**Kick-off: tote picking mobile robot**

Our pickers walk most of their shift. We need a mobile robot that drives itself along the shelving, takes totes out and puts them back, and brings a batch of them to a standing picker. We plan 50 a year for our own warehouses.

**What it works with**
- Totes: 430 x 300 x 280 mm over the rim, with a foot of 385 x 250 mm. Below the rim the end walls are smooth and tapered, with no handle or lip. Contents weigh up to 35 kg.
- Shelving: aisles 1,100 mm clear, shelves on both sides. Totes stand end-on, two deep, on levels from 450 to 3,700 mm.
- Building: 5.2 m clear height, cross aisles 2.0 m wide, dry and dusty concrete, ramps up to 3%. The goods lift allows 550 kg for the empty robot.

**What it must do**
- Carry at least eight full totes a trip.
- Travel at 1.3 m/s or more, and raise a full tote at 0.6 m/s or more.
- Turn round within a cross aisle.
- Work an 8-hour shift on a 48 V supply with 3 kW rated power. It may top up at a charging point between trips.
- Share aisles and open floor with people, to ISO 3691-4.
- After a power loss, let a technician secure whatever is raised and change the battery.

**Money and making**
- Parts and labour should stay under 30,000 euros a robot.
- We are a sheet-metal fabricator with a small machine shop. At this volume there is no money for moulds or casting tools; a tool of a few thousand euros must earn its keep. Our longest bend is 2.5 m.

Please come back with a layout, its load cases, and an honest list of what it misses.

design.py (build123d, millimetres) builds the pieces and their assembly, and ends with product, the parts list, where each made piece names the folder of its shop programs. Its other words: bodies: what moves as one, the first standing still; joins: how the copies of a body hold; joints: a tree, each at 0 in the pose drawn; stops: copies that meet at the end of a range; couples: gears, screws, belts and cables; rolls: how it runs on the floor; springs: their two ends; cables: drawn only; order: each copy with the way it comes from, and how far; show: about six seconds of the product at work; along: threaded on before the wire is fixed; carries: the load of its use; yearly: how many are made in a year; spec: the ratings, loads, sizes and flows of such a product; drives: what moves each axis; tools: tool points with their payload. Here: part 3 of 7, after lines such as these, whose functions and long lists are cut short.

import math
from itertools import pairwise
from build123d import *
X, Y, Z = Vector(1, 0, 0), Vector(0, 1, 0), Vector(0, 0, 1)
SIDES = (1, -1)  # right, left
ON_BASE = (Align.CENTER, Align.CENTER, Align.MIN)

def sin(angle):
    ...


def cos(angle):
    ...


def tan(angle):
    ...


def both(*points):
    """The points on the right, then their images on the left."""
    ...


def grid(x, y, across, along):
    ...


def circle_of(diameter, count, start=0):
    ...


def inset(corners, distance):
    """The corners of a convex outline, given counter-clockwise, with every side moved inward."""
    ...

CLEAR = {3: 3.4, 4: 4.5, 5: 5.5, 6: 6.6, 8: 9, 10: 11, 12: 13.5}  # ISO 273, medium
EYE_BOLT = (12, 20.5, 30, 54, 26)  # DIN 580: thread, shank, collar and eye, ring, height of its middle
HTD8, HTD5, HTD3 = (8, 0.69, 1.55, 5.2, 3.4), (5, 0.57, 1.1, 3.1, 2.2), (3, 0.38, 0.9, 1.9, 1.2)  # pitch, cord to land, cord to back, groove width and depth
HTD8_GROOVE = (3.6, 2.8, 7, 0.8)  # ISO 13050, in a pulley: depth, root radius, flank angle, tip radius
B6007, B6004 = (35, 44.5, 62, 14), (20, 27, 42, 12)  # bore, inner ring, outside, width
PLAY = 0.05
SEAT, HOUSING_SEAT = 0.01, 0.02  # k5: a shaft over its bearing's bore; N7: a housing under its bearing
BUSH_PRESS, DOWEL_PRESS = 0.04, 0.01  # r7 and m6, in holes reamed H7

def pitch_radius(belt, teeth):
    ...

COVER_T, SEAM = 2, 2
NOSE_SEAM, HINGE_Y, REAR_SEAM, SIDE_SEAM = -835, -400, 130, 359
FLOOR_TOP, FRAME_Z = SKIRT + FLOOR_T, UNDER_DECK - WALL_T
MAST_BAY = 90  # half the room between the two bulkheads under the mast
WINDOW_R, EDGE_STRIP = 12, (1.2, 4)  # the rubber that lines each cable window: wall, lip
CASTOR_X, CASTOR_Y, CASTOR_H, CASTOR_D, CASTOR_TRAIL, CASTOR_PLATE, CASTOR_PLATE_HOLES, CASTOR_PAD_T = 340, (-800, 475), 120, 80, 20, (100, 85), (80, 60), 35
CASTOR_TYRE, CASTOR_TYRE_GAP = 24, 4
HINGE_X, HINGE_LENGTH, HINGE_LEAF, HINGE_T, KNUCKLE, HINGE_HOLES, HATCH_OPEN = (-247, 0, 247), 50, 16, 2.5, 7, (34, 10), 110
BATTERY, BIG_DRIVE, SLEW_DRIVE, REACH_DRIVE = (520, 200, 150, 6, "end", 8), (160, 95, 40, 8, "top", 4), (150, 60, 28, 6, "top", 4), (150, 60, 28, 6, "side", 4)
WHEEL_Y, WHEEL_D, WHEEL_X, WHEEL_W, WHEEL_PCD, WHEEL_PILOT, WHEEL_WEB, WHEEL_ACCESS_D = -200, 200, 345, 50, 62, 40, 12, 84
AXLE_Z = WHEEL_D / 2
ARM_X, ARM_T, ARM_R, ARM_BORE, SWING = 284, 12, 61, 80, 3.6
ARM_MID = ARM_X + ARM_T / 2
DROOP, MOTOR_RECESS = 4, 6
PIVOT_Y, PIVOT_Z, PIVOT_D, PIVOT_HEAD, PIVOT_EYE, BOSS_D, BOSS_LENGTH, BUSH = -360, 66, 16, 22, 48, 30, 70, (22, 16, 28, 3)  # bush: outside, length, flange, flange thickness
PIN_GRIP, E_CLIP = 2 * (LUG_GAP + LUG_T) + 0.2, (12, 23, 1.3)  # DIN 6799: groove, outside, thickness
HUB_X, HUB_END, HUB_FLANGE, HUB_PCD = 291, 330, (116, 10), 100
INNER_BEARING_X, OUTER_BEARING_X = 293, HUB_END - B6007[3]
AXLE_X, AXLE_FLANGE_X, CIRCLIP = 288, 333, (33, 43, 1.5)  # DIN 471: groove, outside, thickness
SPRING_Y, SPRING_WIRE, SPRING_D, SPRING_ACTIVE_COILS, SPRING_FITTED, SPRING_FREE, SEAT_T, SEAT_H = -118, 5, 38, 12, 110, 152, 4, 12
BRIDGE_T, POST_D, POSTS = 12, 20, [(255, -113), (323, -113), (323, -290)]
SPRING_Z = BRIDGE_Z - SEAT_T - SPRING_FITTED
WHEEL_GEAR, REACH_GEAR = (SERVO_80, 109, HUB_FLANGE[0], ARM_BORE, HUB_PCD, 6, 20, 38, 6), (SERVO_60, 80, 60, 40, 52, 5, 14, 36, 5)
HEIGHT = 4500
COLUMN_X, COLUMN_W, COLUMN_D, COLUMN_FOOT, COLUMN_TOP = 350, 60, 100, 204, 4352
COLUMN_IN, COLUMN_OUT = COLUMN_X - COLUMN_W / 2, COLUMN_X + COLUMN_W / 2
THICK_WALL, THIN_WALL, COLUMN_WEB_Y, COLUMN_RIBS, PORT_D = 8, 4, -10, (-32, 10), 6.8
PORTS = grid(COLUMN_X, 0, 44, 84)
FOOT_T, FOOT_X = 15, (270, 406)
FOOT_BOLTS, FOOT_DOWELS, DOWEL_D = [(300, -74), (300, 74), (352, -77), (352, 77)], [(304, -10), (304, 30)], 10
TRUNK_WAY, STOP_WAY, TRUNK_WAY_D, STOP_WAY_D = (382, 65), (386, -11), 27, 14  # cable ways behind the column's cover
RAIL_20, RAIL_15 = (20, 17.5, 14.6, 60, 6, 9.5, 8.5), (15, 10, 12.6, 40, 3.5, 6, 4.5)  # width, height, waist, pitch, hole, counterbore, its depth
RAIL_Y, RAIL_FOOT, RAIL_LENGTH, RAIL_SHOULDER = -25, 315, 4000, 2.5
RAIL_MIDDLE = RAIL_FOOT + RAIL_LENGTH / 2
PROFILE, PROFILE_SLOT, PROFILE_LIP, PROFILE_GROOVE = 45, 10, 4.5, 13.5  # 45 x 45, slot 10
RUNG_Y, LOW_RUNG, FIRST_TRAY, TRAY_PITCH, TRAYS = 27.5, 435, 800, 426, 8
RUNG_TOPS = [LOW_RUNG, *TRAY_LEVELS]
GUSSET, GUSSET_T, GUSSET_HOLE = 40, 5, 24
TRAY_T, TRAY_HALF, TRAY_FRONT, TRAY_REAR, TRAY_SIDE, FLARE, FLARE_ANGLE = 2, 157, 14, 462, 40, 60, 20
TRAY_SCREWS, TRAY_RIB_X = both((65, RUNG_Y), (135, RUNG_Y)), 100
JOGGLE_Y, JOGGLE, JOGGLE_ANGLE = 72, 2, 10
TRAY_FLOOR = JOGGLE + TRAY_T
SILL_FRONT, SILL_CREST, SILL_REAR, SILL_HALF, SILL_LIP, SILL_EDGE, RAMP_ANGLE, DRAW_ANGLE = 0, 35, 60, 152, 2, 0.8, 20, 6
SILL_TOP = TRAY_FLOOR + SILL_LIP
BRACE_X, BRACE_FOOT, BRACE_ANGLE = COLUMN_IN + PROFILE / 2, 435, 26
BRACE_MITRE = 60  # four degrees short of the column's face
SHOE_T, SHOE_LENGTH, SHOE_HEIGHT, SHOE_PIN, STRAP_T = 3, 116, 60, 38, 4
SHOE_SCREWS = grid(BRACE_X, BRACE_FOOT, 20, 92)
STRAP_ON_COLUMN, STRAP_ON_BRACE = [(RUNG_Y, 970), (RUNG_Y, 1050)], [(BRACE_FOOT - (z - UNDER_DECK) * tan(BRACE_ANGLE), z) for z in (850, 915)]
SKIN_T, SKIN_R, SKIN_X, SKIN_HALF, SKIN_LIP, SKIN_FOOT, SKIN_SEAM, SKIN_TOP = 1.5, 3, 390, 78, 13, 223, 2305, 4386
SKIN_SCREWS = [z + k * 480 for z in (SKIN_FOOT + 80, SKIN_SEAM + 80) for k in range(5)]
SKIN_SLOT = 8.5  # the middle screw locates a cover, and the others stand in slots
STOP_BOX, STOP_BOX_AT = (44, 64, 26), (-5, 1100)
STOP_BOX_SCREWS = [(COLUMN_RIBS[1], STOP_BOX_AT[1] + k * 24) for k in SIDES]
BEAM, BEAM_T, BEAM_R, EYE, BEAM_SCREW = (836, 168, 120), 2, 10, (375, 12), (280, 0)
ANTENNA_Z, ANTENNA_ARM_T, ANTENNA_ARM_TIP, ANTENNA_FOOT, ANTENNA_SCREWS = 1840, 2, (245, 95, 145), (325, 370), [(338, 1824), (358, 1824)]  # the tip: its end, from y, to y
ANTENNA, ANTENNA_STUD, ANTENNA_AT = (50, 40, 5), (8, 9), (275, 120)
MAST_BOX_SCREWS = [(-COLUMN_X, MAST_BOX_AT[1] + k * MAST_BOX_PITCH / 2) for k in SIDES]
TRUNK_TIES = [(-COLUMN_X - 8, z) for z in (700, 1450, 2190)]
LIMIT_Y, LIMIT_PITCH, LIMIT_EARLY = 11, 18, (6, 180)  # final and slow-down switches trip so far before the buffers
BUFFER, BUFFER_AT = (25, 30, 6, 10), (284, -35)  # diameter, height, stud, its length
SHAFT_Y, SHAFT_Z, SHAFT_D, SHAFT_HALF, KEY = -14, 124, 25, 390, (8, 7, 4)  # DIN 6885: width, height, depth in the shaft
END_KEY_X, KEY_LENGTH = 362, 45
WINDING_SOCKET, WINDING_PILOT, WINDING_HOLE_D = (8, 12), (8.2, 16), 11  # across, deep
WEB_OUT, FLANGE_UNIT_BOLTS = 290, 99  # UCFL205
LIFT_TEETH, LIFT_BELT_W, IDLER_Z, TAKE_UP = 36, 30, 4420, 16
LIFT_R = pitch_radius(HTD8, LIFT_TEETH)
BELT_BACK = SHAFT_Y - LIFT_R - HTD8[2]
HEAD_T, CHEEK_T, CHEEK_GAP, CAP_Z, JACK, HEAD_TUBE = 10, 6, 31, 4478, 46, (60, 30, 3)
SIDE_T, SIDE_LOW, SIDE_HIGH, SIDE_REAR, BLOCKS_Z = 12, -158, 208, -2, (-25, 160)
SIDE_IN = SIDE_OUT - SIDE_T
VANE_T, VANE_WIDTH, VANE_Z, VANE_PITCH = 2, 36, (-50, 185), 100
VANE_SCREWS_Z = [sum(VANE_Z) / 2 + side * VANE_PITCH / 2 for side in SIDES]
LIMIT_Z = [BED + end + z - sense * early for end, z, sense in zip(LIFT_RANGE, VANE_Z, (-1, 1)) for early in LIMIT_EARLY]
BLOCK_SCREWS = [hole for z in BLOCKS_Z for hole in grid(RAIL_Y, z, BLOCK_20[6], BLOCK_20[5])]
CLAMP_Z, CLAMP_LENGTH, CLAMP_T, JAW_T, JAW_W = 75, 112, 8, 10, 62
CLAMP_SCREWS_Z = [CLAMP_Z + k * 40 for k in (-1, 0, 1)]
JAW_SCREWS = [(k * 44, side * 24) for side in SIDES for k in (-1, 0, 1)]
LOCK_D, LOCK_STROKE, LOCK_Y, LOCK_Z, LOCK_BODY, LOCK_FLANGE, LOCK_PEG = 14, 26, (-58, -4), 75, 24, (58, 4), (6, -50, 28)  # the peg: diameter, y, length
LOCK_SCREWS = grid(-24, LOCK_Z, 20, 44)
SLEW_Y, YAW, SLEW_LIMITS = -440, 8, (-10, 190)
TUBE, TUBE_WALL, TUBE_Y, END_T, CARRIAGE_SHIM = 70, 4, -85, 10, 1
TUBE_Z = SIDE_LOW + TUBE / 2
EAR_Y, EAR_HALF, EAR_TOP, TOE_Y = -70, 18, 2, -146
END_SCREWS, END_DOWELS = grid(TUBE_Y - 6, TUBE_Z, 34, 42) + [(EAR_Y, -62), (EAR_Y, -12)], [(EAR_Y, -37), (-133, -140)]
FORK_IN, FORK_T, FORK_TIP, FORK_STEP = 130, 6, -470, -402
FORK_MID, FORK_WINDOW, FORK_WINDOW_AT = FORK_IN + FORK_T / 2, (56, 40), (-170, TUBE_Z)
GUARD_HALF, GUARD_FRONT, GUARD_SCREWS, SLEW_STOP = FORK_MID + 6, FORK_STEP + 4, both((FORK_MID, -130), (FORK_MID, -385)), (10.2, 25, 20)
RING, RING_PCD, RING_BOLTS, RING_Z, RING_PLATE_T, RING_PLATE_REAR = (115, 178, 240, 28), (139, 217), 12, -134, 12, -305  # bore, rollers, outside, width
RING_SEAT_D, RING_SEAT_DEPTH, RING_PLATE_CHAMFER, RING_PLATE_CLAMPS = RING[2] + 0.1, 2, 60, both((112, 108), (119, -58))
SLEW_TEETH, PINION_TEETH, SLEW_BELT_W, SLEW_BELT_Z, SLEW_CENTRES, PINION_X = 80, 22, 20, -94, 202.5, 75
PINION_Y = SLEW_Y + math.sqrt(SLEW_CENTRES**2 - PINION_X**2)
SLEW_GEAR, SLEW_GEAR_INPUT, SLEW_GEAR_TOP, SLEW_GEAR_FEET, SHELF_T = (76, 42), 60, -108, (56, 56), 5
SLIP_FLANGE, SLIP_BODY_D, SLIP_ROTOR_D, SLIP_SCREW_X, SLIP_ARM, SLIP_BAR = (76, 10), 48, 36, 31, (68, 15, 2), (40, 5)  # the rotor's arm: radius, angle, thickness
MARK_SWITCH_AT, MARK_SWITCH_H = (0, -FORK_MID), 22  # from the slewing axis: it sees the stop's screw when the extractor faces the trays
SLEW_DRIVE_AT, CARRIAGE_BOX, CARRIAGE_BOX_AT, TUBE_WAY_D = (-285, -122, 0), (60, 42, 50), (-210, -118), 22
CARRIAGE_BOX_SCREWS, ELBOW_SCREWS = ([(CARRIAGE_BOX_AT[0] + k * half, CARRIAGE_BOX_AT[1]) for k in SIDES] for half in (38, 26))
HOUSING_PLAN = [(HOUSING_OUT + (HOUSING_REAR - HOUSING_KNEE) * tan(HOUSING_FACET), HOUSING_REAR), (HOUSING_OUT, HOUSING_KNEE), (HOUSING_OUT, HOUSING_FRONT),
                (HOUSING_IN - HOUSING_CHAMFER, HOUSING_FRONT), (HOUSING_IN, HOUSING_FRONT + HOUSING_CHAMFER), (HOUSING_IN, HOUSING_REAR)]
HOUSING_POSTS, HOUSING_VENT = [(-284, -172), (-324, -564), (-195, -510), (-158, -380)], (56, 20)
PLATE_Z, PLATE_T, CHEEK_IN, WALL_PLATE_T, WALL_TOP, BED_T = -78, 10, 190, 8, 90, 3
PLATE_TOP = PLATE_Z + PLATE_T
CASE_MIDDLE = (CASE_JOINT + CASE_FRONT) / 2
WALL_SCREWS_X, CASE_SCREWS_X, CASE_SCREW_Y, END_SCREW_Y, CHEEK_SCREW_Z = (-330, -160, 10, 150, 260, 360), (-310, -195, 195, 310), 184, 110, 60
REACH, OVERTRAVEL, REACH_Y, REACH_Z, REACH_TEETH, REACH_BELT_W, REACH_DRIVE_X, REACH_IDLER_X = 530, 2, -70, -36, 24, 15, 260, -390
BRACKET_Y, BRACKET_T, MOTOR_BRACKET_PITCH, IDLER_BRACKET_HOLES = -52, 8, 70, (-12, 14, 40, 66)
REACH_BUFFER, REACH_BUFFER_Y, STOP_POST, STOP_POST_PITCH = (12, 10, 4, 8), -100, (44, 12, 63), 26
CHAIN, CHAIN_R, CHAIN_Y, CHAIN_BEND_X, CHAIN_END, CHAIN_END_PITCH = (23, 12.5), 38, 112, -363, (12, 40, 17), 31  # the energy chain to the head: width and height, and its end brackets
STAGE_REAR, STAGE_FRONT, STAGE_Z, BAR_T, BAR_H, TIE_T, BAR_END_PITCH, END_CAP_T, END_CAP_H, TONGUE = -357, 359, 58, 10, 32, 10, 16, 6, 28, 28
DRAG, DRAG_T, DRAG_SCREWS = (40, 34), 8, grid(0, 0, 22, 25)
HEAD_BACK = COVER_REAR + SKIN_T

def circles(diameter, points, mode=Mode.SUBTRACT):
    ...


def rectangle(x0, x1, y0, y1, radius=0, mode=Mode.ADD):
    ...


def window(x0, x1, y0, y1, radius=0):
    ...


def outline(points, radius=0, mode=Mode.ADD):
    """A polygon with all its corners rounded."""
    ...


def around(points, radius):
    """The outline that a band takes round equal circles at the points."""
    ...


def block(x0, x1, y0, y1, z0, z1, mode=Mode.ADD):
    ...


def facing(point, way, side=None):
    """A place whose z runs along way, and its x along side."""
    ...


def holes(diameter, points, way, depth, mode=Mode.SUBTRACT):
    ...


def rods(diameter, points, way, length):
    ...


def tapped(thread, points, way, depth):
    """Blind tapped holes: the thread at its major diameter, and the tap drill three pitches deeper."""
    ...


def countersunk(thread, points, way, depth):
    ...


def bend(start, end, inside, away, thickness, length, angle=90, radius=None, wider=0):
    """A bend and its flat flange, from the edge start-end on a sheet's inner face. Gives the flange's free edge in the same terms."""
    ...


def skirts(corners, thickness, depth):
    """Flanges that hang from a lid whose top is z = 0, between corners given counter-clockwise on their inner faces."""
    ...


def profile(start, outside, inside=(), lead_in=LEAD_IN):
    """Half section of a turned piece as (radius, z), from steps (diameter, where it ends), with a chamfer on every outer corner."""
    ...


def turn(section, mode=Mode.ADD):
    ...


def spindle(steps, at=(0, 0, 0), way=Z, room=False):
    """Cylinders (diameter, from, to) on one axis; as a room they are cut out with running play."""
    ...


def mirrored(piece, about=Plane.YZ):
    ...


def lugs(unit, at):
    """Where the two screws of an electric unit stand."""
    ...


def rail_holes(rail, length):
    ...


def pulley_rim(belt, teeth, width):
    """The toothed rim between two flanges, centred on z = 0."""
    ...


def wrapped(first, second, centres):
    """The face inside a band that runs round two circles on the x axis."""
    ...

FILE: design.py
def hinge_leaf(side, knuckles):
    half, radius = HINGE_LENGTH / 2, KNUCKLE / 2
    block(-half, half, side * (radius + 0.3), side * HINGE_LEAF, 0, HINGE_T)
    for x0, x1 in knuckles:
        block(x0, x1, 0, side * KNUCKLE, 0, HINGE_T)
        rods(KNUCKLE, [(x0, 0, radius)], X, x1 - x0)
    holes(CLEAR[4], both((HINGE_HOLES[0] / 2, side * HINGE_HOLES[1], 0)), Z, HINGE_T)


def make_fixed_hinge_leaf():
    half, radius = HINGE_LENGTH / 2, KNUCKLE / 2
    along, across = Vector(-cos(HATCH_OPEN), sin(HATCH_OPEN)), Vector(sin(HATCH_OPEN), cos(HATCH_OPEN))
    face = Vector(0, radius) + across * (HINGE_T - radius)
    with BuildPart() as leaf:
        hinge_leaf(1, [(-half, -11), (11, half)])
        rods(4, [(-half, 0, radius)], X, HINGE_LENGTH)
        with BuildSketch(Plane.YZ):  # the nose that the open leaf leans on
            Polygon(face + along * 4.5, (radius + 0.3, 6), (radius + 0.3, HINGE_T), (8, HINGE_T), face + along * 8 + across * 3, face + along * 8, align=None)
        extrude(amount=8, both=True)
    return leaf.part


def make_moving_hinge_leaf():
    with BuildPart() as leaf:
        hinge_leaf(-1, [(-10.9, 10.9)])
        holes(4 + PLAY, [(-HINGE_LENGTH / 2, 0, KNUCKLE / 2)], X, HINGE_LENGTH)
    return leaf.part


# ================================================================ castors and wheel units
CASTOR_CROWN, CASTOR_AXLE = -14, (0, CASTOR_TRAIL, CASTOR_D / 2 - CASTOR_H)
CASTOR_HALF = CASTOR_TYRE + CASTOR_TYRE_GAP / 2


def make_castor_plate():
    with BuildPart() as plate:
        with BuildSketch():
            RectangleRounded(*CASTOR_PLATE, 7.5)
            circles(CLEAR[8], grid(0, 0, *CASTOR_PLATE_HOLES))
        extrude(amount=-3)
        spindle([(58, -8, -3), (12, CASTOR_CROWN - 3.1, -8), (18, CASTOR_CROWN - 6, CASTOR_CROWN - 3.1)])  # ball race and king pin
    return plate.part


def make_castor_fork():
    (_, y, z), inner, outer = CASTOR_AXLE, CASTOR_HALF + 1, CASTOR_HALF + 4
    with BuildPart() as fork:
        with BuildSketch(Plane.YZ):
            Polygon((-32, CASTOR_CROWN), (-32, CASTOR_CROWN - 11), (y - 10, z - 8), (y + 13, z), (32, CASTOR_CROWN), align=None)
            circles(26, [(y, z)], Mode.ADD)
        extrude(amount=outer, both=True)
        block(-inner, inner, -CASTOR_D, CASTOR_D, -CASTOR_H, CASTOR_CROWN - 3, Mode.SUBTRACT)
        spindle([(58, CASTOR_CROWN, -8.1)])
        Hole(6 + PLAY)
        spindle([(10, -outer, outer), (17, -outer - 3, -outer), (17, outer, outer + 3)], CASTOR_AXLE, X)
    return fork.part


def make_castor_wheel():  # the two wheels are drawn on one hub
    with BuildPart() as wheel:
        for side in SIDES:
            rods(CASTOR_D, [(0, 0, side * CASTOR_TYRE_GAP / 2)], Z * side, CASTOR_TYRE)
        fillet(wheel.edges().filter_by(GeomType.CIRCLE), 4)
        for side in SIDES:
            holes(CASTOR_D - 26, [(0, 0, side * (CASTOR_HALF - 5))], Z * side, 5)
        Cylinder(11, 2 * CASTOR_HALF + 1.8)
        Hole(5 + PLAY)
    return wheel.part


def make_drive_wheel():  # its back is flat, so that it comes off its pilot and lifts out of the chassis by itself
    with BuildPart() as wheel:
        turn(profile(WHEEL_X, [(WHEEL_D, WHEEL_X + WHEEL_W)], [(WHEEL_PILOT, WHEEL_X + WHEEL_WEB), (150, WHEEL_X + WHEEL_W)], 0))
        fillet(wheel.edges().filter_by(GeomType.CIRCLE).group_by(SortBy.RADIUS)[-1], 5)
        holes(CLEAR[8], [(x, y, WHEEL_X) for x, y in circle_of(WHEEL_PCD, 6, 30)], Z, WHEEL_WEB)
    return wheel.part


ARM_LENGTH, ARM_DROP, ARM_TAIL = WHEEL_Y - PIVOT_Y, AXLE_Z - PIVOT_Z, SPRING_Y - WHEEL_Y + SPRING_D / 2


def make_swing_arm():
    seat, pivot = SPRING_Z - SEAT_T - AXLE_Z, (-ARM_LENGTH, -ARM_DROP)
    heel = (FLOOR_TOP - PIVOT_Z + (ARM_LENGTH + ARM_TAIL) * sin(DROOP)) / cos(DROOP) - ARM_DROP  # meets the floor plate at full droop
    with BuildPart() as arm:
        with BuildSketch(Plane.YZ) as shape:
            Circle(ARM_R)
            circles(PIVOT_EYE, [pivot], Mode.ADD)
            Polygon((-ARM_LENGTH, -ARM_DROP - PIVOT_EYE / 2), (0, -42), (0, 42), (-ARM_LENGTH, PIVOT_EYE / 2 - ARM_DROP), align=None)
            rectangle(0, ARM_TAIL, heel, seat)
            fillet([corner for corner in shape.vertices() if abs(math.hypot(corner.X, corner.Y) - ARM_R) < 0.01 and abs(corner.Y) > 1 and (corner.X < 0 or corner.Y < seat - 1)], 6)
            Circle(ARM_BORE / 2, mode=Mode.SUBTRACT)
            circles(CLEAR[6], circle_of(HUB_PCD, 4, 45))
            circles(BOSS_D + 0.3, [pivot])
        extrude(amount=ARM_T / 2, both=True)
        holes(6, [(0, SPRING_Y - WHEEL_Y, seat)], -Z, seat - heel)
    return arm.part


# Turned pieces of the wheel unit: z is the distance from the middle of the base, or starts at 0
ARM_OUT, BEARING_SEAT, HUB_BORE, AXLE_END = ARM_X + ARM_T, B6007[0] + SEAT, B6007[2] - HOUSING_SEAT, WHEEL_X + 5

HUB_HOUSING = profile(HUB_X, [(ARM_BORE - 0.04, ARM_OUT), (HUB_FLANGE[0], ARM_OUT + HUB_FLANGE[1]), (76, HUB_END)], [(HUB_BORE, INNER_BEARING_X + B6007[3]), (56, OUTER_BEARING_X), (HUB_BORE, HUB_END)])
CIRCLIP_GROOVE = (CIRCLIP[0], INNER_BEARING_X - CIRCLIP[2] - 0.1, INNER_BEARING_X)
WHEEL_AXLE = profile(AXLE_X, [(BEARING_SEAT, HUB_END), (42, AXLE_FLANGE_X), (80, WHEEL_X), (WHEEL_PILOT - 0.04, AXLE_END)], [(WHEEL_GEAR[6], AXLE_END)])
AXLE_KEYWAY = WHEEL_GEAR[6] / 2 + 2.8  # DIN 6885
AXLE_SPACER = profile(INNER_BEARING_X + B6007[3], [(42, OUTER_BEARING_X)], [(B6007[0] + 0.5, OUTER_BEARING_X)])
PIVOT_BOSS = profile(-BOSS_LENGTH / 2, [(BOSS_D, BOSS_LENGTH / 2)], [(BUSH[0], BOSS_LENGTH / 2)])
PIVOT_PIN = profile(-4, [(PIVOT_HEAD, 0), (PIVOT_D - PLAY, PIN_GRIP + 5)])
PIN_GROOVE = (E_CLIP[0], PIN_GRIP, PIN_GRIP + E_CLIP[2] + PLAY)
SPRING_SEAT = profile(0, [(SPRING_D + 2, SEAT_T), (SPRING_D - 2 * SPRING_WIRE - 1, SEAT_H)], [(CLEAR[6], SEAT_H)])


def groove(diameter, begin, end):
    turn([(diameter / 2, begin), (diameter, begin), (diameter, end), (diameter / 2, end)], Mode.SUBTRACT)


def make_hub_housing():
    with BuildPart() as housing:
        turn(HUB_HOUSING)
        holes(CLEAR[6], [(x, y, ARM_OUT) for x, y in circle_of(HUB_PCD, 4, 45)], Z, HUB_FLANGE[1])
    return housing.part


def make_wheel_axle():
    with BuildPart() as axle:
        turn(WHEEL_AXLE)
        groove(*CIRCLIP_GROOVE)
        block(0, AXLE_KEYWAY, -WHEEL_GEAR[8] / 2, WHEEL_GEAR[8] / 2, AXLE_X, WHEEL_X + WHEEL_W, Mode.SUBTRACT)
        holes(8, [(x, y, WHEEL_X) for x, y in circle_of(WHEEL_PCD, 6, 30)], -Z, WHEEL_X - AXLE_FLANGE_X)
    return axle.part


def make_axle_spacer():
    with BuildPart() as spacer:
        turn(AXLE_SPACER)
    return spacer.part


def make_pivot_boss():
    with BuildPart() as boss:
        turn(PIVOT_BOSS)
    return boss.part


def make_pivot_pin():
    with BuildPart() as pin:
        turn(PIVOT_PIN)
        groove(*PIN_GROOVE)
    return pin.part


def make_pivot_bush():
    with BuildPart() as bush:
        turn(profile(BUSH[3] - BUSH[1], [(BUSH[0] + BUSH_PRESS, 0), (BUSH[2], BUSH[3])], [(PIVOT_D, BUSH[3])], 0.3))
    return bush.part


def make_spring_seat():
    with BuildPart() as seat:
        turn(SPRING_SEAT)
    return seat.part


def make_wheel_spring():
    with BuildPart() as spring:
        Cylinder(SPRING_D / 2, SPRING_FITTED, align=ON_BASE)
        Hole(SPRING_D / 2 - SPRING_WIRE)
    return spring.part


def make_spring_bridge():
    with BuildPart() as bridge:
        with BuildSketch():
            around([POSTS[0], (ARM_MID - 10, WHEEL_Y), POSTS[2], POSTS[1]], 13)
            circles(CLEAR[8], POSTS)
            circles(6, [(ARM_MID, SPRING_Y)])
            circles(12, [(ARM_MID, WHEEL_Y)])
        extrude(amount=BRIDGE_T)
    return bridge.part


# ================================================================ lift drive
SHAFT_KEYS = (END_KEY_X, 0, -END_KEY_X)


def make_cross_shaft():
    with BuildPart() as shaft:
        Cylinder(SHAFT_D / 2, 2 * SHAFT_HALF)
        with BuildSketch(Plane.YZ.offset(SHAFT_D / 2 - KEY[2])):
            with Locations(*[(0, z) for z in SHAFT_KEYS]):
                SlotOverall(KEY_LENGTH, KEY[0], rotation=90)
        extrude(amount=KEY[1], mode=Mode.SUBTRACT)
        holes(WINDING_PILOT[0], [(0, 0, SHAFT_HALF)], -Z, WINDING_PILOT[1])
        with BuildSketch(Plane.XY.offset(SHAFT_HALF)):
            RegularPolygon(WINDING_SOCKET[0] / 2, 6, major_radius=False)
        extrude(amount=-WINDING_SOCKET[1], mode=Mode.SUBTRACT)
    return shaft.part


FLANGE_UNIT_RING, FLANGE_UNIT_GRUB = [(34, 1.7, 35.8), (44, 11, 21)], 31.5


def make_flange_unit_housing():
    bolts = both((FLANGE_UNIT_BOLTS / 2, 0))
    with BuildPart() as housing:
        with BuildSketch():
            around([(FLANGE_UNIT_BOLTS / 2, 0), (0, 18), (-FLANGE_UNIT_BOLTS / 2, 0), (0, -18)], 15.5)
            circles(16, bolts)
        extrude(amount=14)
        spindle([(62, 0, 27)])
        spindle([(34, 0, 27), FLANGE_UNIT_RING[1]], room=True)
    return housing.part


def make_flange_unit_ring():
    with BuildPart() as ring:
        spindle(FLANGE_UNIT_RING)
        Hole(SHAFT_D / 2)
        holes(6, [(0, 0, FLANGE_UNIT_GRUB)], Y, SHAFT_D)
    return ring.part


# ================================================================ mast
def column_section():
    """The extrusion, its +x side outward: two chambers, four screw ports, two ribs that carry the cover."""
    wide, deep = COLUMN_W / 2, COLUMN_D / 2
    ports = [(x - COLUMN_X, y) for x, y in PORTS]
    with BuildSketch() as section:
        RectangleRounded(COLUMN_W, COLUMN_D, 3)
        window(THICK_WALL - wide, wide - THIN_WALL, THIN_WALL - deep, COLUMN_WEB_Y - THIN_WALL / 2, 2)
        window(THICK_WALL - wide, wide - THIN_WALL, COLUMN_WEB_Y + THIN_WALL / 2, deep - THICK_WALL, 2)
        circles(14, ports, Mode.ADD)
        circles(PORT_D, ports)
        rectangle(-wide - RAIL_SHOULDER, 1 - wide, RAIL_Y + RAIL_20[0] / 2, RAIL_Y + RAIL_20[0] / 2 + 3)  # the rail is pushed against this shoulder
        window(-wide - 2, 2 - wide, COLUMN_WEB_Y, COLUMN_WEB_Y + 6, 1)
        for y in COLUMN_RIBS:
            rectangle(wide - THIN_WALL, SKIN_X - SKIN_T - COLUMN_X, y - 5, y + 5, 1)
    return section.sketch


def column(side):
    inner, outer, rib, rear = -side * COLUMN_W / 2, side * COLUMN_W / 2, side * (SKIN_X - SKIN_T - COLUMN_X), COLUMN_D / 2
    out, rib_depth = X * side, abs(rib - outer) + THIN_WALL
    rungs = [top - PROFILE / 2 for top in RUNG_TOPS]
    with BuildPart() as post:
        section = column_section() if side > 0 else column_section().mirror(Plane.YZ)
        extrude(section.moved(Pos(0, 0, COLUMN_FOOT)), COLUMN_TOP - COLUMN_FOOT, Z)
        for z, way in ((COLUMN_FOOT, Z), (COLUMN_TOP, -Z)):
            holes(8, [(x - COLUMN_X, y, z) for x, y in PORTS], way, 28)
        holes(5, [(inner, RAIL_Y, RAIL_MIDDLE + z) for z in rail_holes(RAIL_20, RAIL_LENGTH)], out, THICK_WALL)
        holes(CLEAR[8], [(inner, RUNG_Y, z) for z in rungs], out, THICK_WALL)
        holes(14.5, [(outer, RUNG_Y, z) for z in rungs], -out, THIN_WALL + 0.5)  # the rungs' screws go in here
        holes(6, [(inner, RUNG_Y, top + GUSSET_HOLE) for top in RUNG_TOPS] + [(inner, y, z) for y, z in STRAP_ON_COLUMN], out, THICK_WALL)
        holes(5, [(rib, COLUMN_RIBS[0], z) for z in SKIN_SCREWS], -out, rib_depth)
        holes(4, [(rib, y, z) for y, z in STOP_BOX_SCREWS], -out, rib_depth)
        holes(5, [(x - side * COLUMN_X, rear, z) for x, z in (ANTENNA_SCREWS if side > 0 else MAST_BOX_SCREWS)], -Y, THICK_WALL)
        if side < 0:
            holes(4, [(x + COLUMN_X, rear, z) for x, z in TRUNK_TIES], -Y, THICK_WALL)
            holes(3, [(inner, LIMIT_Y, z + k * LIMIT_PITCH / 2) for z in LIMIT_Z for k in SIDES], out, THICK_WALL)
    return post.part


def make_right_column():
    return column(1)


def make_left_column():
    return column(-1)


def belt_way():
    """The slot for the belt's return strand inside the column."""
    y = SHAFT_Y + LIFT_R - 1
    window(COLUMN_X - 18, COLUMN_X + 18, y - 7, y + 7, 3)


def make_foot_plate():
    with BuildPart() as foot:
        with BuildSketch():
            rectangle(*FOOT_X, 1 - MAST_BAY, MAST_BAY - 1, 5)
            belt_way()
            window(COLUMN_X - 18, COLUMN_X + 18, BELT_BACK - 4, BELT_BACK + 9, 3)
            circles(CLEAR[8], PORTS)
            circles(CLEAR[12], FOOT_BOLTS)
            circles(DOWEL_D + PLAY, FOOT_DOWELS)
            circles(6, [BUFFER_AT])
            circles(TRUNK_WAY_D, [TRUNK_WAY])
            circles(STOP_WAY_D, [STOP_WAY])
        extrude(amount=FOOT_T)
    return foot.part


def profile_section():
    half, slot = PROFILE / 2, PROFILE_SLOT / 2
    side = [(half + 1, slot), (half - PROFILE_LIP, slot), (half - PROFILE_LIP, 10), (12, 10), (half - PROFILE_GROOVE, 7)]
    with BuildSketch() as section:
        RectangleRounded(PROFILE, PROFILE, 3)
        with PolarLocations(0, 4):
            Polygon(*side, *[(x, -y) for x, y in reversed(side)], align=None, mode=Mode.SUBTRACT)
        with GridLocations(33, 33, 2, 2):
            RectangleRounded(8, 8, 1.5, mode=Mode.SUBTRACT)
        Circle(PORT_D / 2, mode=Mode.SUBTRACT)
    return section.sketch


def make_rung():
    with BuildPart() as rung:
        extrude(profile_section(), COLUMN_IN, both=True)
        for side in SIDES:
            holes(8, [(0, 0, side * COLUMN_IN)], Z * -side, 26)
    return rung.part


def make_gusset():
    with BuildPart() as gusset:
        with BuildSketch(Plane.XZ):
            Polygon((0, 0), (GUSSET, 0), (GUSSET, GUSSET_T), (GUSSET_T, GUSSET), (0, GUSSET), align=None)
        extrude(amount=18, both=True)
        block(GUSSET_T, GUSSET, -15, 15, GUSSET_T, GUSSET, Mode.SUBTRACT)
        holes(CLEAR[6], [(GUSSET_HOLE, 0, 0)], Z, GUSSET_T)
        holes(CLEAR[6], [(0, 0, GUSSET_HOLE)], X, GUSSET_T)
    return gusset.part


# Along the brace from the deck: where its two saw cuts cross its axis
BRACE_START = (2 * SHOE_T + 1) / cos(BRACE_ANGLE)
BRACE_END = (BRACE_FOOT - COLUMN_D / 2 - 0.5 - PROFILE / 2 * cos(BRACE_ANGLE)) / sin(BRACE_ANGLE) + PROFILE / 2 * tan(BRACE_MITRE)


def make_brace():
    with BuildPart() as brace:
        extrude(profile_section().moved(Pos(0, 0, -PROFILE)), BRACE_END + 3 * PROFILE)
        split(bisect_by=Plane((0, 0, BRACE_START), z_dir=(0, sin(BRACE_ANGLE), cos(BRACE_ANGLE))))
        split(bisect_by=Plane((0, 0, BRACE_END), z_dir=(0, sin(BRACE_MITRE), -cos(BRACE_MITRE))))
        holes(CLEAR[8], [(-PROFILE / 2, 0, SHOE_PIN / cos(BRACE_ANGLE))], X, PROFILE)
    return brace.part


SHOE_IN, SHOE_PIN_Y = PROFILE / 2 + 0.1, -SHOE_PIN * tan(BRACE_ANGLE)


def make_brace_shoe():
    flat, half = SHOE_IN - SHOE_T, SHOE_LENGTH / 2
    with BuildPart() as shoe:
        with BuildSketch():
            Rectangle(2 * flat, SHOE_LENGTH)
            circles(CLEAR[5], [(x - BRACE_X, y - BRACE_FOOT) for x, y in SHOE_SCREWS])
        extrude(amount=SHOE_T)
        for side in SIDES:
            bend((side * flat, -half, SHOE_T), (side * flat, half, SHOE_T), Z, X * side, SHOE_T, SHOE_HEIGHT - 2 * SHOE_T)
        with BuildSketch(Plane.YZ):
            Polygon((half, 20), (half, SHOE_HEIGHT), (0, SHOE_HEIGHT), align=None)
            circles(CLEAR[8], [(SHOE_PIN_Y, SHOE_PIN)], Mode.ADD)
        extrude(amount=PROFILE, both=True, mode=Mode.SUBTRACT)
    return shoe.part


def make_brace_strap():
    with BuildPart() as strap:
        with BuildSketch(Plane.YZ):
            around([STRAP_ON_COLUMN[1], STRAP_ON_COLUMN[0], STRAP_ON_BRACE[0]], 18)
            circles(CLEAR[6], STRAP_ON_COLUMN)
            circles(CLEAR[8], STRAP_ON_BRACE)
        extrude(amount=STRAP_T / 2, both=True)
    return strap.part


def make_tray():
    t, wall = TRAY_T, TRAY_SIDE - 2 * TRAY_T
    flat, back, mouth, lap = TRAY_HALF - 2 * t, TRAY_REAR - 2 * t, TRAY_FRONT + FLARE, 2 * t - 0.2
    slope = (JOGGLE - 3 * t * (1 - cos(JOGGLE_ANGLE))) / sin(JOGGLE_ANGLE)
    tongue = JOGGLE_Y - 3 * t * sin(JOGGLE_ANGLE) - slope * cos(JOGGLE_ANGLE) - TRAY_FRONT
    with BuildPart() as tray:
        with BuildSketch(Plane.XY.offset(JOGGLE)):
            rectangle(-flat, flat, JOGGLE_Y, back)
        extrude(amount=t)
        start, end, under, away = bend((-flat, JOGGLE_Y, JOGGLE), (flat, JOGGLE_Y, JOGGLE), -Z, -Y, t, slope, JOGGLE_ANGLE)
        bend(start - under * t, end - under * t, -under, away, t, tongue, JOGGLE_ANGLE)
        holes(CLEAR[6], TRAY_SCREWS, Z, t)
        bend((t - flat, back, TRAY_FLOOR), (flat - t, back, TRAY_FLOOR), Z, Y, t, wall, wider=lap)
        for side in SIDES:
            bend((side * flat, mouth + lap, TRAY_FLOOR), (side * flat, back - t, TRAY_FLOOR), Z, X * side, t, wall, wider=lap)
            bend((side * TRAY_HALF, mouth, JOGGLE + 4 * t), (side * TRAY_HALF, mouth, JOGGLE + TRAY_SIDE - 3 * t), X * side, -Y, t, FLARE, FLARE_ANGLE)  # the flared mouth
        fillet([edge for edge in tray.edges() if abs(edge.center().X) > TRAY_HALF + FLARE / 4 and abs(edge.length - t) < 0.01], 8)
    return tray.part


def sill_section():
    """Its x is the tray's y, and its y the height: a ramp up from the rung, a crest, and a long ramp down to below the tray's floor."""
    rise, toe = (SILL_TOP - SILL_EDGE) / tan(RAMP_ANGLE), SILL_TOP - (SILL_REAR - SILL_CREST) * tan(DRAW_ANGLE)
    with BuildSketch() as section:
        Polygon((SILL_FRONT, 0), (TRAY_FRONT - 0.5, 0), (TRAY_FRONT - 0.5, TRAY_T), (SILL_REAR, TRAY_T), (SILL_REAR, toe),
                (SILL_CREST, SILL_TOP), (SILL_FRONT + rise, SILL_TOP), (SILL_FRONT, SILL_EDGE), align=None)
    return section.sketch


def make_tray_sill():
    with BuildPart() as sill:
        extrude(sill_section(), SILL_HALF, both=True)
        countersunk(6, [(y, SILL_TOP, x) for x, y in TRAY_SCREWS], -Y, SILL_TOP)
    return sill.part


def make_tray_rib():
    root = RUNG_Y + PROFILE / 2
    with BuildPart() as rib:
        with BuildSketch(Plane.YZ):
            Polygon((root, 0), (root, -PROFILE), (root + 30, -PROFILE), (TRAY_REAR - 20, JOGGLE - 8), (TRAY_REAR - 20, JOGGLE), (JOGGLE_Y, JOGGLE), (JOGGLE_Y - 11, 0), align=None)
        extrude(amount=TRAY_T / 2, both=True)
    return rib.part


def column_cover(bottom, top):
    """As on the right column; x = 0 is the cover's face."""
    flat, screws = SKIN_HALF - SKIN_R - SKIN_T, [(COLUMN_RIBS[0], z) for z in SKIN_SCREWS if bottom < z < top]
    with BuildPart() as cover:
        with BuildSketch(Plane.YZ):
            rectangle(-flat, flat, bottom, top)
            circles(CLEAR[5], [screws.pop(len(screws) // 2)])
            with Locations(*screws):
                SlotOverall(SKIN_SLOT, CLEAR[5], rotation=90, mode=Mode.SUBTRACT)
            if bottom < STOP_BOX_AT[1]:
                circles(CLEAR[4], STOP_BOX_SCREWS)
                circles(22, [(STOP_WAY[1], STOP_BOX_AT[1])])  # round the stop box's sealed cable entry
        extrude(amount=-SKIN_T)
        for side in SIDES:
            bend((-SKIN_T, side * flat, bottom), (-SKIN_T, side * flat, top), -X, Y * side, SKIN_T, SKIN_LIP - SKIN_R - SKIN_T, radius=SKIN_R)
    return cover.part


def make_right_lower_cover():
    return column_cover(SKIN_FOOT, SKIN_SEAM - SEAM / 2)


def make_right_upper_cover():
    return column_cover(SKIN_SEAM + SEAM / 2, SKIN_TOP)


def make_left_lower_cover():
    return mirrored(make_right_lower_cover())


def make_left_upper_cover():
    return mirrored(make_right_upper_cover())


def make_beam_cover():
    half, flat = BEAM[0] / 2, BEAM[1] / 2 - BEAM_R
    with BuildPart() as cover:
        with BuildSketch():
            Rectangle(BEAM[0], 2 * flat)
            circles(CLEAR[EYE_BOLT[0]], both(EYE))
            circles(CLEAR[4], both(BEAM_SCREW))
        extrude(amount=-BEAM_T)
        for side in SIDES:
            bend((-half, side * flat, -BEAM_T), (half, side * flat, -BEAM_T), -Z, Y * side, BEAM_T, BEAM[2] - BEAM_R, radius=BEAM_R - BEAM_T)
    return cover.part


def make_beam_end():
    half = BEAM[1] / 2 - BEAM_T
    with BuildPart() as end:
        with BuildSketch(Plane.YZ) as shape:
            rectangle(-half, half, -BEAM[2], -BEAM_T)
            fillet(shape.vertices().group_by(Axis.Y)[-1], BEAM_R - BEAM_T)
        extrude(amount=BEAM_T / 2, both=True)
    return end.part


def make_antenna_arm():
    """A thin plate that leaves the column's rear face and turns inward."""
    t, (left, right), (tip, near, far) = ANTENNA_ARM_T, ANTENNA_FOOT, ANTENNA_ARM_TIP
    root = COLUMN_D / 2 + 2 * t
    with BuildPart() as arm:
        with BuildSketch() as plan:
            Polygon((left, root), (right, root), (right, root + 16), (right - 35, far), (tip, far), (tip, near), (left - 20, near), (left, root + 8), align=None)
            fillet([corner for corner in plan.vertices() if corner.Y >= near], 6)
            circles(CLEAR[ANTENNA_STUD[0]], [ANTENNA_AT])
        extrude(amount=-t)
        bend((left, root, -t), (right, root, -t), -Z, -Y, t, ANTENNA_Z - ANTENNA_SCREWS[0][1] + 6)
        holes(CLEAR[5], [(x, COLUMN_D / 2, z - ANTENNA_Z) for x, z in ANTENNA_SCREWS], Y, t)
    return arm.part


# The mast head, welded
HEAD_TOP = COLUMN_TOP + HEAD_T
JACKS = [(COLUMN_X + side * JACK, SHAFT_Y) for side in SIDES]
IDLER_HALF, EYE_BOSS = LIFT_BELT_W / 2 + 2, (EYE_BOLT[2], HEIGHT - BEAM_T - CAP_Z)
IDLER_AXLE = profile(-JACK - 9, [(B6004[0] - 0.02, JACK + 9)], lead_in=1)


def make_head_base():
    with BuildPart() as base:
        with BuildSketch():
            rectangle(FOOT_X[0], COLUMN_X + CHEEK_GAP + CHEEK_T, -COLUMN_D / 2 - 3, COLUMN_D / 2 + 6, 3)
            belt_way()
            circles(CLEAR[8], PORTS)
            circles(6, [BUFFER_AT])
        extrude(amount=HEAD_T)
    return base.part


def make_head_cheek():
    with BuildPart() as cheek:
        with BuildSketch(Plane.YZ):
            Polygon((-50, HEAD_TOP), (45, HEAD_TOP), (27, CAP_Z), (-32, CAP_Z), (-50, IDLER_Z), align=None)
            with Locations((SHAFT_Y, IDLER_Z)):
                SlotOverall(B6004[0] + TAKE_UP, B6004[0] + 0.3, rotation=90, mode=Mode.SUBTRACT)
        extrude(amount=CHEEK_T / 2, both=True)
    return cheek.part


def make_head_cap():
    with BuildPart() as cap:
        with BuildSketch():
            rectangle(BEAM_SCREW[0] - 10, COLUMN_X + JACK + 13, -32, 42, 4)
            circles(4, [BEAM_SCREW])
            circles(CLEAR[8], JACKS)
            circles(EYE_BOSS[0] + 0.3, [EYE])
        extrude(amount=HEAD_T)
    return cap.part


def make_eye_boss():
    with BuildPart() as boss:
        Cylinder(EYE_BOSS[0] / 2, EYE_BOSS[1], align=ON_BASE)
        Hole(EYE_BOLT[0] / 2)
    return boss.part


HEAD_TIE_HALF = COLUMN_X - CHEEK_GAP - CHEEK_T


def box_section(width, height, wall):
    with BuildSketch(Plane.YZ) as section:
        RectangleRounded(width, height, 2 * wall)
        RectangleRounded(width - 2 * wall, height - 2 * wall, wall, mode=Mode.SUBTRACT)
    return section.sketch


def make_head_tie():
    with BuildPart() as tie:
        extrude(box_section(*HEAD_TUBE), HEAD_TIE_HALF, both=True)
        holes(5.5, [(0, 0, -HEAD_TUBE[1] / 2)], Z, HEAD_TUBE[2])  # vent
    return tie.part


def make_lift_idler():
    with BuildPart() as idler:
        pulley_rim(HTD8, LIFT_TEETH, LIFT_BELT_W)
        Hole(B6004[2] / 2 - 3)
        for side in SIDES:
            holes(B6004[2] - HOUSING_SEAT, [(0, 0, side * IDLER_HALF)], Z * -side, B6004[3])
    return idler.part


def make_idler_axle():
    with BuildPart() as axle:
        turn(IDLER_AXLE)
        holes(8, [(B6004[0] / 2, 0, side * JACK) for side in SIDES], -X, B6004[0])
    return axle.part


# ================================================================ carriage; z = 0 is the bed
TUBE_FRONT, TUBE_REAR, TUBE_HALF, FRAME_TOP = TUBE_Y - TUBE / 2, TUBE_Y + TUBE / 2, SIDE_IN - CARRIAGE_SHIM - END_T, SIDE_LOW + TUBE + 4
SHELF_Z, RING_PLATE_BORE = SLEW_GEAR_TOP - SLEW_GEAR[1] - SHELF_T, RING[1] + 6
END_FRONT = [(EAR_Y - EAR_HALF, EAR_TOP), (EAR_Y - EAR_HALF, FRAME_TOP), (TUBE_FRONT - 5, FRAME_TOP), (TOE_Y, TUBE_Z), (TOE_Y, SIDE_LOW)]  # clear of the extractor's corners


def make_carriage_side():
    with BuildPart() as side:
        with BuildSketch(Plane.YZ):
            outline([(SIDE_REAR, SIDE_LOW), (SIDE_REAR, SIDE_HIGH), (BELT_BACK, SIDE_HIGH), (BELT_BACK, EAR_TOP + 12), *END_FRONT], 6)
            circles(CLEAR[5], BLOCK_SCREWS)
            circles(CLEAR[8], END_SCREWS)
            circles(DOWEL_D + PLAY, END_DOWELS)
            circles(5, LOCK_SCREWS)
        extrude(amount=SIDE_T / 2, both=True)
        tapped(6, [(0, BELT_BACK, z) for z in CLAMP_SCREWS_Z], Y, 14)
        tapped(4, [(0, SIDE_REAR, z) for z in VANE_SCREWS_Z], -Y, 10)
    return side.part


def make_limit_vane():
    """x = 0 is the middle of the side plate, y = 0 its rear edge."""
    with BuildPart() as vane:
        with BuildSketch(Plane.XZ):
            rectangle(SIDE_T / 2 - VANE_WIDTH, SIDE_T / 2, *VANE_Z, 3)
            circles(CLEAR[4], [(0, z) for z in VANE_SCREWS_Z])
        extrude(amount=-VANE_T)
    return vane.part


def make_lock_housing():
    """x = 0 is the face that is screwed on."""
    (front, rear), (height, thickness), (peg, y, _) = LOCK_Y, LOCK_FLANGE, LOCK_PEG
    with BuildPart() as housing:
        block(-thickness, 0, front, rear, LOCK_Z - height / 2, LOCK_Z + height / 2)
        block(-LOCK_BODY, 0, front, rear, LOCK_Z - LOCK_BODY / 2, LOCK_Z + LOCK_BODY / 2)
        holes(LOCK_D + 2 * PLAY, [(-LOCK_BODY / 2, front, LOCK_Z)], Y, rear - front)
        holes(CLEAR[5], [(0, *at) for at in LOCK_SCREWS], -X, thickness)
        with BuildSketch(Plane.YZ.offset(-LOCK_BODY / 2)):  # the peg stops at the ends of its slot
            with Locations((y + LOCK_STROKE / 2, LOCK_Z)):
                SlotCenterToCenter(LOCK_STROKE, peg + 2 * PLAY)
        extrude(amount=-LOCK_BODY, mode=Mode.SUBTRACT)
    return housing.part


def make_lock_bolt():
    peg, y, length = LOCK_PEG
    with BuildPart() as bolt:
        spindle([(LOCK_D, *LOCK_Y)], (-LOCK_BODY / 2, 0, LOCK_Z), Y)
        chamfer(bolt.edges().filter_by(GeomType.CIRCLE), 1)
        rods(peg, [(-LOCK_BODY / 2, y, LOCK_Z)], -X, length)
    return bolt.part


def make_clamp_plate():
    """Drawn as the jaw is: x along the belt, z = 0 at its back."""
    edge = SIDE_IN + SIDE_T / 2 - COLUMN_X
    with BuildPart() as plate:
        with BuildSketch():
            rectangle(-CLAMP_LENGTH / 2, CLAMP_LENGTH / 2, edge - 9, JAW_W / 2 + 2, 4)
            circles(CLEAR[6], JAW_SCREWS + [(z - CLAMP_Z, edge) for z in CLAMP_SCREWS_Z])
        extrude(amount=CLAMP_T)
    return plate.part


def jaw_grooves(belt, length):
    count = int(length // belt[0]) - 1
    return [(k - (count - 1) / 2) * belt[0] for k in range(count)]


def belt_jaw(belt, belt_width, size, thickness, screws, thread):
    """A channel as deep as the belt's back is thick, with a groove for each tooth."""
    back = belt[1] + belt[2]
    with BuildPart() as jaw:
        block(-size[0] / 2, size[0] / 2, -size[1] / 2, size[1] / 2, -thickness, 0)
        block(-size[0], size[0], -belt_width / 2 - 0.5, belt_width / 2 + 0.5, -back, 0, Mode.SUBTRACT)
        with BuildSketch():
            with Locations(*[(x, 0) for x in jaw_grooves(belt, size[0])]):
                SlotCenterToCenter(belt_width, belt[3], rotation=90)
        extrude(amount=-back - belt[4], mode=Mode.SUBTRACT)
        holes(thread, screws, -Z, thickness)
    return jaw.part


LIFT_JAW, REACH_JAW = (HTD8, LIFT_BELT_W, (CLAMP_LENGTH, JAW_W), JAW_T, JAW_SCREWS, 6), (HTD5, REACH_BELT_W, DRAG, DRAG_T, DRAG_SCREWS, 4)


def make_lift_jaw():
    return belt_jaw(*LIFT_JAW)


def make_carriage_tube():
    x, z = CARRIAGE_BOX_AT
    with BuildPart() as tube:
        extrude(box_section(TUBE, TUBE, TUBE_WALL), TUBE_HALF, both=True)
        holes(TUBE_WAY_D, [(x, TUBE / 2, z - TUBE_Z)], -Y, TUBE)  # cable way
        holes(4, [(x, TUBE / 2, z - TUBE_Z) for x, z in ELBOW_SCREWS], -Y, TUBE_WALL)
        holes(4, [(x, -TUBE / 2, z - TUBE_Z) for x, z in CARRIAGE_BOX_SCREWS], Y, TUBE_WALL)
    return tube.part


def end_plate(thickness, hole, dowel):
    with BuildPart() as end:
        with BuildSketch(Plane.YZ):
            outline([(TUBE_REAR + 4, SIDE_LOW), (TUBE_REAR + 4, FRAME_TOP), (EAR_Y + EAR_HALF, EAR_TOP), *END_FRONT], 4)
            circles(hole, END_SCREWS)
            circles(dowel, END_DOWELS)
        extrude(amount=thickness / 2, both=True)
    return end.part


def make_tube_end():
    return end_plate(END_T, 8, DOWEL_D)


def make_carriage_shim():  # its thickness is picked to suit the welded frame and the rails
    return end_plate(CARRIAGE_SHIM, CLEAR[8], CLEAR[DOWEL_D])

def make_fork_arm():
    top, low = SIDE_LOW + TUBE, PLATE_Z - SLEW_STOP[2] - 15
    with BuildPart() as arm:
        with BuildSketch(Plane.YZ):  # the extractor's stop sleeve meets the step
            Polygon((TUBE_FRONT, SIDE_LOW), (TUBE_FRONT, top), (FORK_STEP, top), (FORK_STEP, low), (FORK_TIP, low), (FORK_TIP, SIDE_LOW), align=None)
            circles(4, lugs(SLEW_DRIVE, SLEW_DRIVE_AT))
            with Locations(FORK_WINDOW_AT):  # cable way
                RectangleRounded(*FORK_WINDOW, WINDOW_R, mode=Mode.SUBTRACT)
        extrude(amount=FORK_T / 2, both=True)
        for z, way in ((top, -Z), (SIDE_LOW, Z)):
            tapped(3, [(0, y, z) for x, y in GUARD_SCREWS if x > 0], way, 8)
    return arm.part


def make_ring_plate():
    with BuildPart() as plate:
        with BuildSketch(Plane.XY.offset(RING_SEAT_DEPTH)) as shape:
            rectangle(-FORK_IN, FORK_IN, -FORK_IN, RING_PLATE_REAR - SLEW_Y)
            chamfer(shape.vertices().group_by(Axis.Y)[0], RING_PLATE_CHAMFER)
            rectangle(-20, 20, MARK_SWITCH_AT[1] - 12, -RING[1] / 2, 4)
            Circle(RING_PLATE_BORE / 2, mode=Mode.SUBTRACT)
            circles(3, both((LIMIT_PITCH / 2, MARK_SWITCH_AT[1])))
            circles(8, circle_of(RING_PCD[1], RING_BOLTS))
            circles(CLEAR[6], RING_PLATE_CLAMPS)
        extrude(amount=-RING_PLATE_T)
        holes(RING_SEAT_D, [(0, 0, 0)], Z, RING_SEAT_DEPTH)  # the ring's seat
    return plate.part


def make_slew_guard():
    pinion = Vector(PINION_X, PINION_Y - SLEW_Y)
    way = wrapped(SLEW_PULLEY_R + 7, pitch_radius(HTD8, PINION_TEETH) + 7, SLEW_CENTRES).moved(facing((0, SLEW_Y, 0), Z, pinion))
    with BuildPart() as guard:
        with BuildSketch():
            rectangle(-GUARD_HALF, GUARD_HALF, GUARD_FRONT, TUBE_FRONT - 1, 4)
            add(way, mode=Mode.SUBTRACT)
            circles(CLEAR[3], GUARD_SCREWS)
        extrude(amount=SKIN_T)
    return guard.part


def make_carriage_housing():
    """A tray whose floor runs on under the fork; z = 0 is its underside."""
    with BuildPart() as housing:
        with BuildSketch():
            Polygon(*inset(HOUSING_PLAN, 2 * SKIN_T), align=None)
            rectangle(SEAM - TUBE_HALF, GUARD_HALF, FORK_TIP, TUBE_FRONT - 1, 4)
            circles(CLEAR[3], GUARD_SCREWS + HOUSING_POSTS)
            with Locations(*[(x, HINGE_Y) for x in HINGE_X[:2]]):  # vents, which also clear the hatch's hinges when the buffers give
                RectangleRounded(*HOUSING_VENT, 4, mode=Mode.SUBTRACT)
        extrude(amount=-SKIN_T)
        skirts(inset(HOUSING_PLAN, SKIN_T)[:-1], SKIN_T, TUBE + SKIN_T - 0.5)
    return mirrored(housing.part, Plane.XY)


def make_housing_lid():
    with BuildPart() as lid:
        with BuildSketch():
            outline(HOUSING_PLAN, 2)
            rectangle(SEAM - TUBE_HALF, -GUARD_HALF - 1, GUARD_FRONT, TUBE_FRONT - 1, 4)
            circles(CLEAR[3], HOUSING_POSTS)
        extrude(amount=SKIN_T)
    return lid.part


def make_gear_shelf():
    with BuildPart() as shelf:
        with BuildSketch():
            rectangle(-FORK_IN, FORK_IN, PINION_Y - SLEW_GEAR[0] / 2 - 2, TUBE_FRONT - 30)
            window(-FORK_IN - 10, PINION_X - SLEW_GEAR_INPUT, SLEW_Y, PINION_Y, 6)  # the slip ring's lead comes up here
            with Locations(*grid(PINION_X, PINION_Y, *SLEW_GEAR_FEET)):  # slots to tension the belt
                SlotOverall(CLEAR[5] + 6, CLEAR[5], rotation=90, mode=Mode.SUBTRACT)
        extrude(amount=SHELF_T)
    return shelf.part


def make_slip_ring_bar():
    with BuildPart() as bar:
        with BuildSketch():
            Rectangle(2 * FORK_IN, SLIP_BAR[0])
            circles(4, both((SLIP_SCREW_X, 0)))
            circles(14, both((RING_PCD[1] / 2, 0)))  # under the outer ring's screws
        extrude(amount=-SLIP_BAR[1])
    return bar.part


def roller_track(gap):
    middle, half = RING[3] / 2, 7.9
    return [(RING[1] / 2 + gap, middle - half), (RING[1] / 2 + gap + half, middle), (RING[1] / 2 + gap, middle + half)]


def make_slew_outer_ring():
    inside = RING[1] / 2 + PLAY
    with BuildPart() as ring:
        turn([(inside, RING[3]), (RING[2] / 2, RING[3]), (RING[2] / 2, 0), (inside, 0), *roller_track(PLAY)])
        with Locations(*[(x, y, RING[3]) for x, y in circle_of(RING_PCD[1], RING_BOLTS)]):
            CounterBoreHole(CLEAR[8] / 2, 7, 8.6)
    return ring.part


def make_slew_inner_ring():
    with BuildPart() as ring:
        turn([(RING[1] / 2, RING[3]), (RING[0] / 2, RING[3]), (RING[0] / 2, 0), (RING[1] / 2, 0), *roller_track(0)])
        holes(8, circle_of(RING_PCD[0], RING_BOLTS), Z, RING[3])
    return ring.part


RING_TOP, PLATE_BORE = RING_Z + RING[3], 110
SLEW_PULLEY_R = pitch_radius(HTD8, SLEW_TEETH) - HTD8[1]
SLEW_PULLEY = profile(RING_TOP - 3, [(RING[0] - 0.04, RING_TOP), (170, RING_TOP + 1), (2 * SLEW_PULLEY_R, PLATE_Z - 2), (170, PLATE_Z), (PLATE_BORE - 0.4, PLATE_Z + 4)], [(96, PLATE_Z + 4)], 0.3)


def groove_points():
    """Half a groove that opens toward +x: the root's centre, the flank's two ends, the centre of the tip's round, and where that meets the rim."""
    depth, root, flank, tip = HTD8_GROOVE
    centre, along, across = Vector(SLEW_PULLEY_R - depth + root, 0), Vector(cos(flank), sin(flank)), Vector(-sin(flank), cos(flank))
    beside = centre + across * (root + tip)
    corner = beside + along * (math.sqrt((SLEW_PULLEY_R - tip) ** 2 - beside.dot(across) ** 2) - beside.dot(along))
    return centre, centre + across * root, corner - across * tip, corner, corner.normalized() * SLEW_PULLEY_R


def make_slew_pulley():
    centre, low, high, _, rim = groove_points()
    with BuildSketch() as gap:  # HTD 8M
        with BuildLine():
            RadiusArc(centre - X * HTD8_GROOVE[1], low, HTD8_GROOVE[1])
            Line(low, high)
            RadiusArc(high, rim, -HTD8_GROOVE[3])
            Polyline(rim, rim + X, (rim.X + 1, 0))
            mirror(about=Plane.XZ)
        make_face()
    with BuildPart() as pulley:
        turn(SLEW_PULLEY)
        with BuildSketch(Plane.XY.offset(RING_TOP)):
            with PolarLocations(0, SLEW_TEETH):
                add(gap.sketch)
            circles(CLEAR[8], circle_of(RING_PCD[0], RING_BOLTS), Mode.ADD)
        extrude(amount=PLATE_Z - RING_TOP, mode=Mode.SUBTRACT)
    return pulley.part


# ================================================================ extractor
WALL_Y, BRACKET_MID = CHEEK_IN + WALL_PLATE_T / 2, BRACKET_Y + BRACKET_T / 2
WALL_SCREWS = [(x, side * WALL_Y) for side in SIDES for x in WALL_SCREWS_X]
CASE_SCREWS = [(CASE_MIDDLE + x, side * CASE_SCREW_Y) for side in SIDES for x in CASE_SCREWS_X]
MOTOR_BRACKET_SCREWS = [(REACH_DRIVE_X + side * MOTOR_BRACKET_PITCH / 2, BRACKET_MID) for side in SIDES]
IDLER_BRACKET_SCREWS = [(REACH_IDLER_X + x, BRACKET_MID) for x in IDLER_BRACKET_HOLES]
END_PANEL_SCREWS = [(side * END_SCREW_Y, PLATE_Z + PLATE_T / 2) for side in SIDES]
CHEEK_SCREWS = [(side * WALL_Y, CHEEK_SCREW_Z) for side in SIDES]
CASE_BOTTOM = PLATE_Z - SKIN_T
# Along the extractor: the drag block's wing meets a buffer on a post at each end of the stage's travel
BUFFER_SEATS = (STAGE_REAR - OVERTRAVEL - REACH_BUFFER[1], STAGE_REAR + DRAG[0] + REACH + OVERTRAVEL + REACH_BUFFER[1])
STOP_POSTS = [(x - side * STOP_POST[0] / 2, REACH_BUFFER_Y) for x, side in zip(BUFFER_SEATS, SIDES)]
STOP_POST_SCREWS = [(x + side * STOP_POST_PITCH / 2, y) for x, y in STOP_POSTS for side in SIDES]
CHAIN_LOW = PLATE_TOP + CHAIN_END[2] / 2
CHAIN_ENDS = [Vector(CHAIN_BEND_X + REACH + 15, CHAIN_Y, CHAIN_LOW), Vector(HEAD_BACK - CHAIN_END[0] / 2, CHAIN_Y, CHAIN_LOW + 2 * CHAIN_R)]  # on the base, on the head
CHAIN_SCREWS_Y = [CHAIN_Y + side * CHAIN_END_PITCH / 2 for side in SIDES]
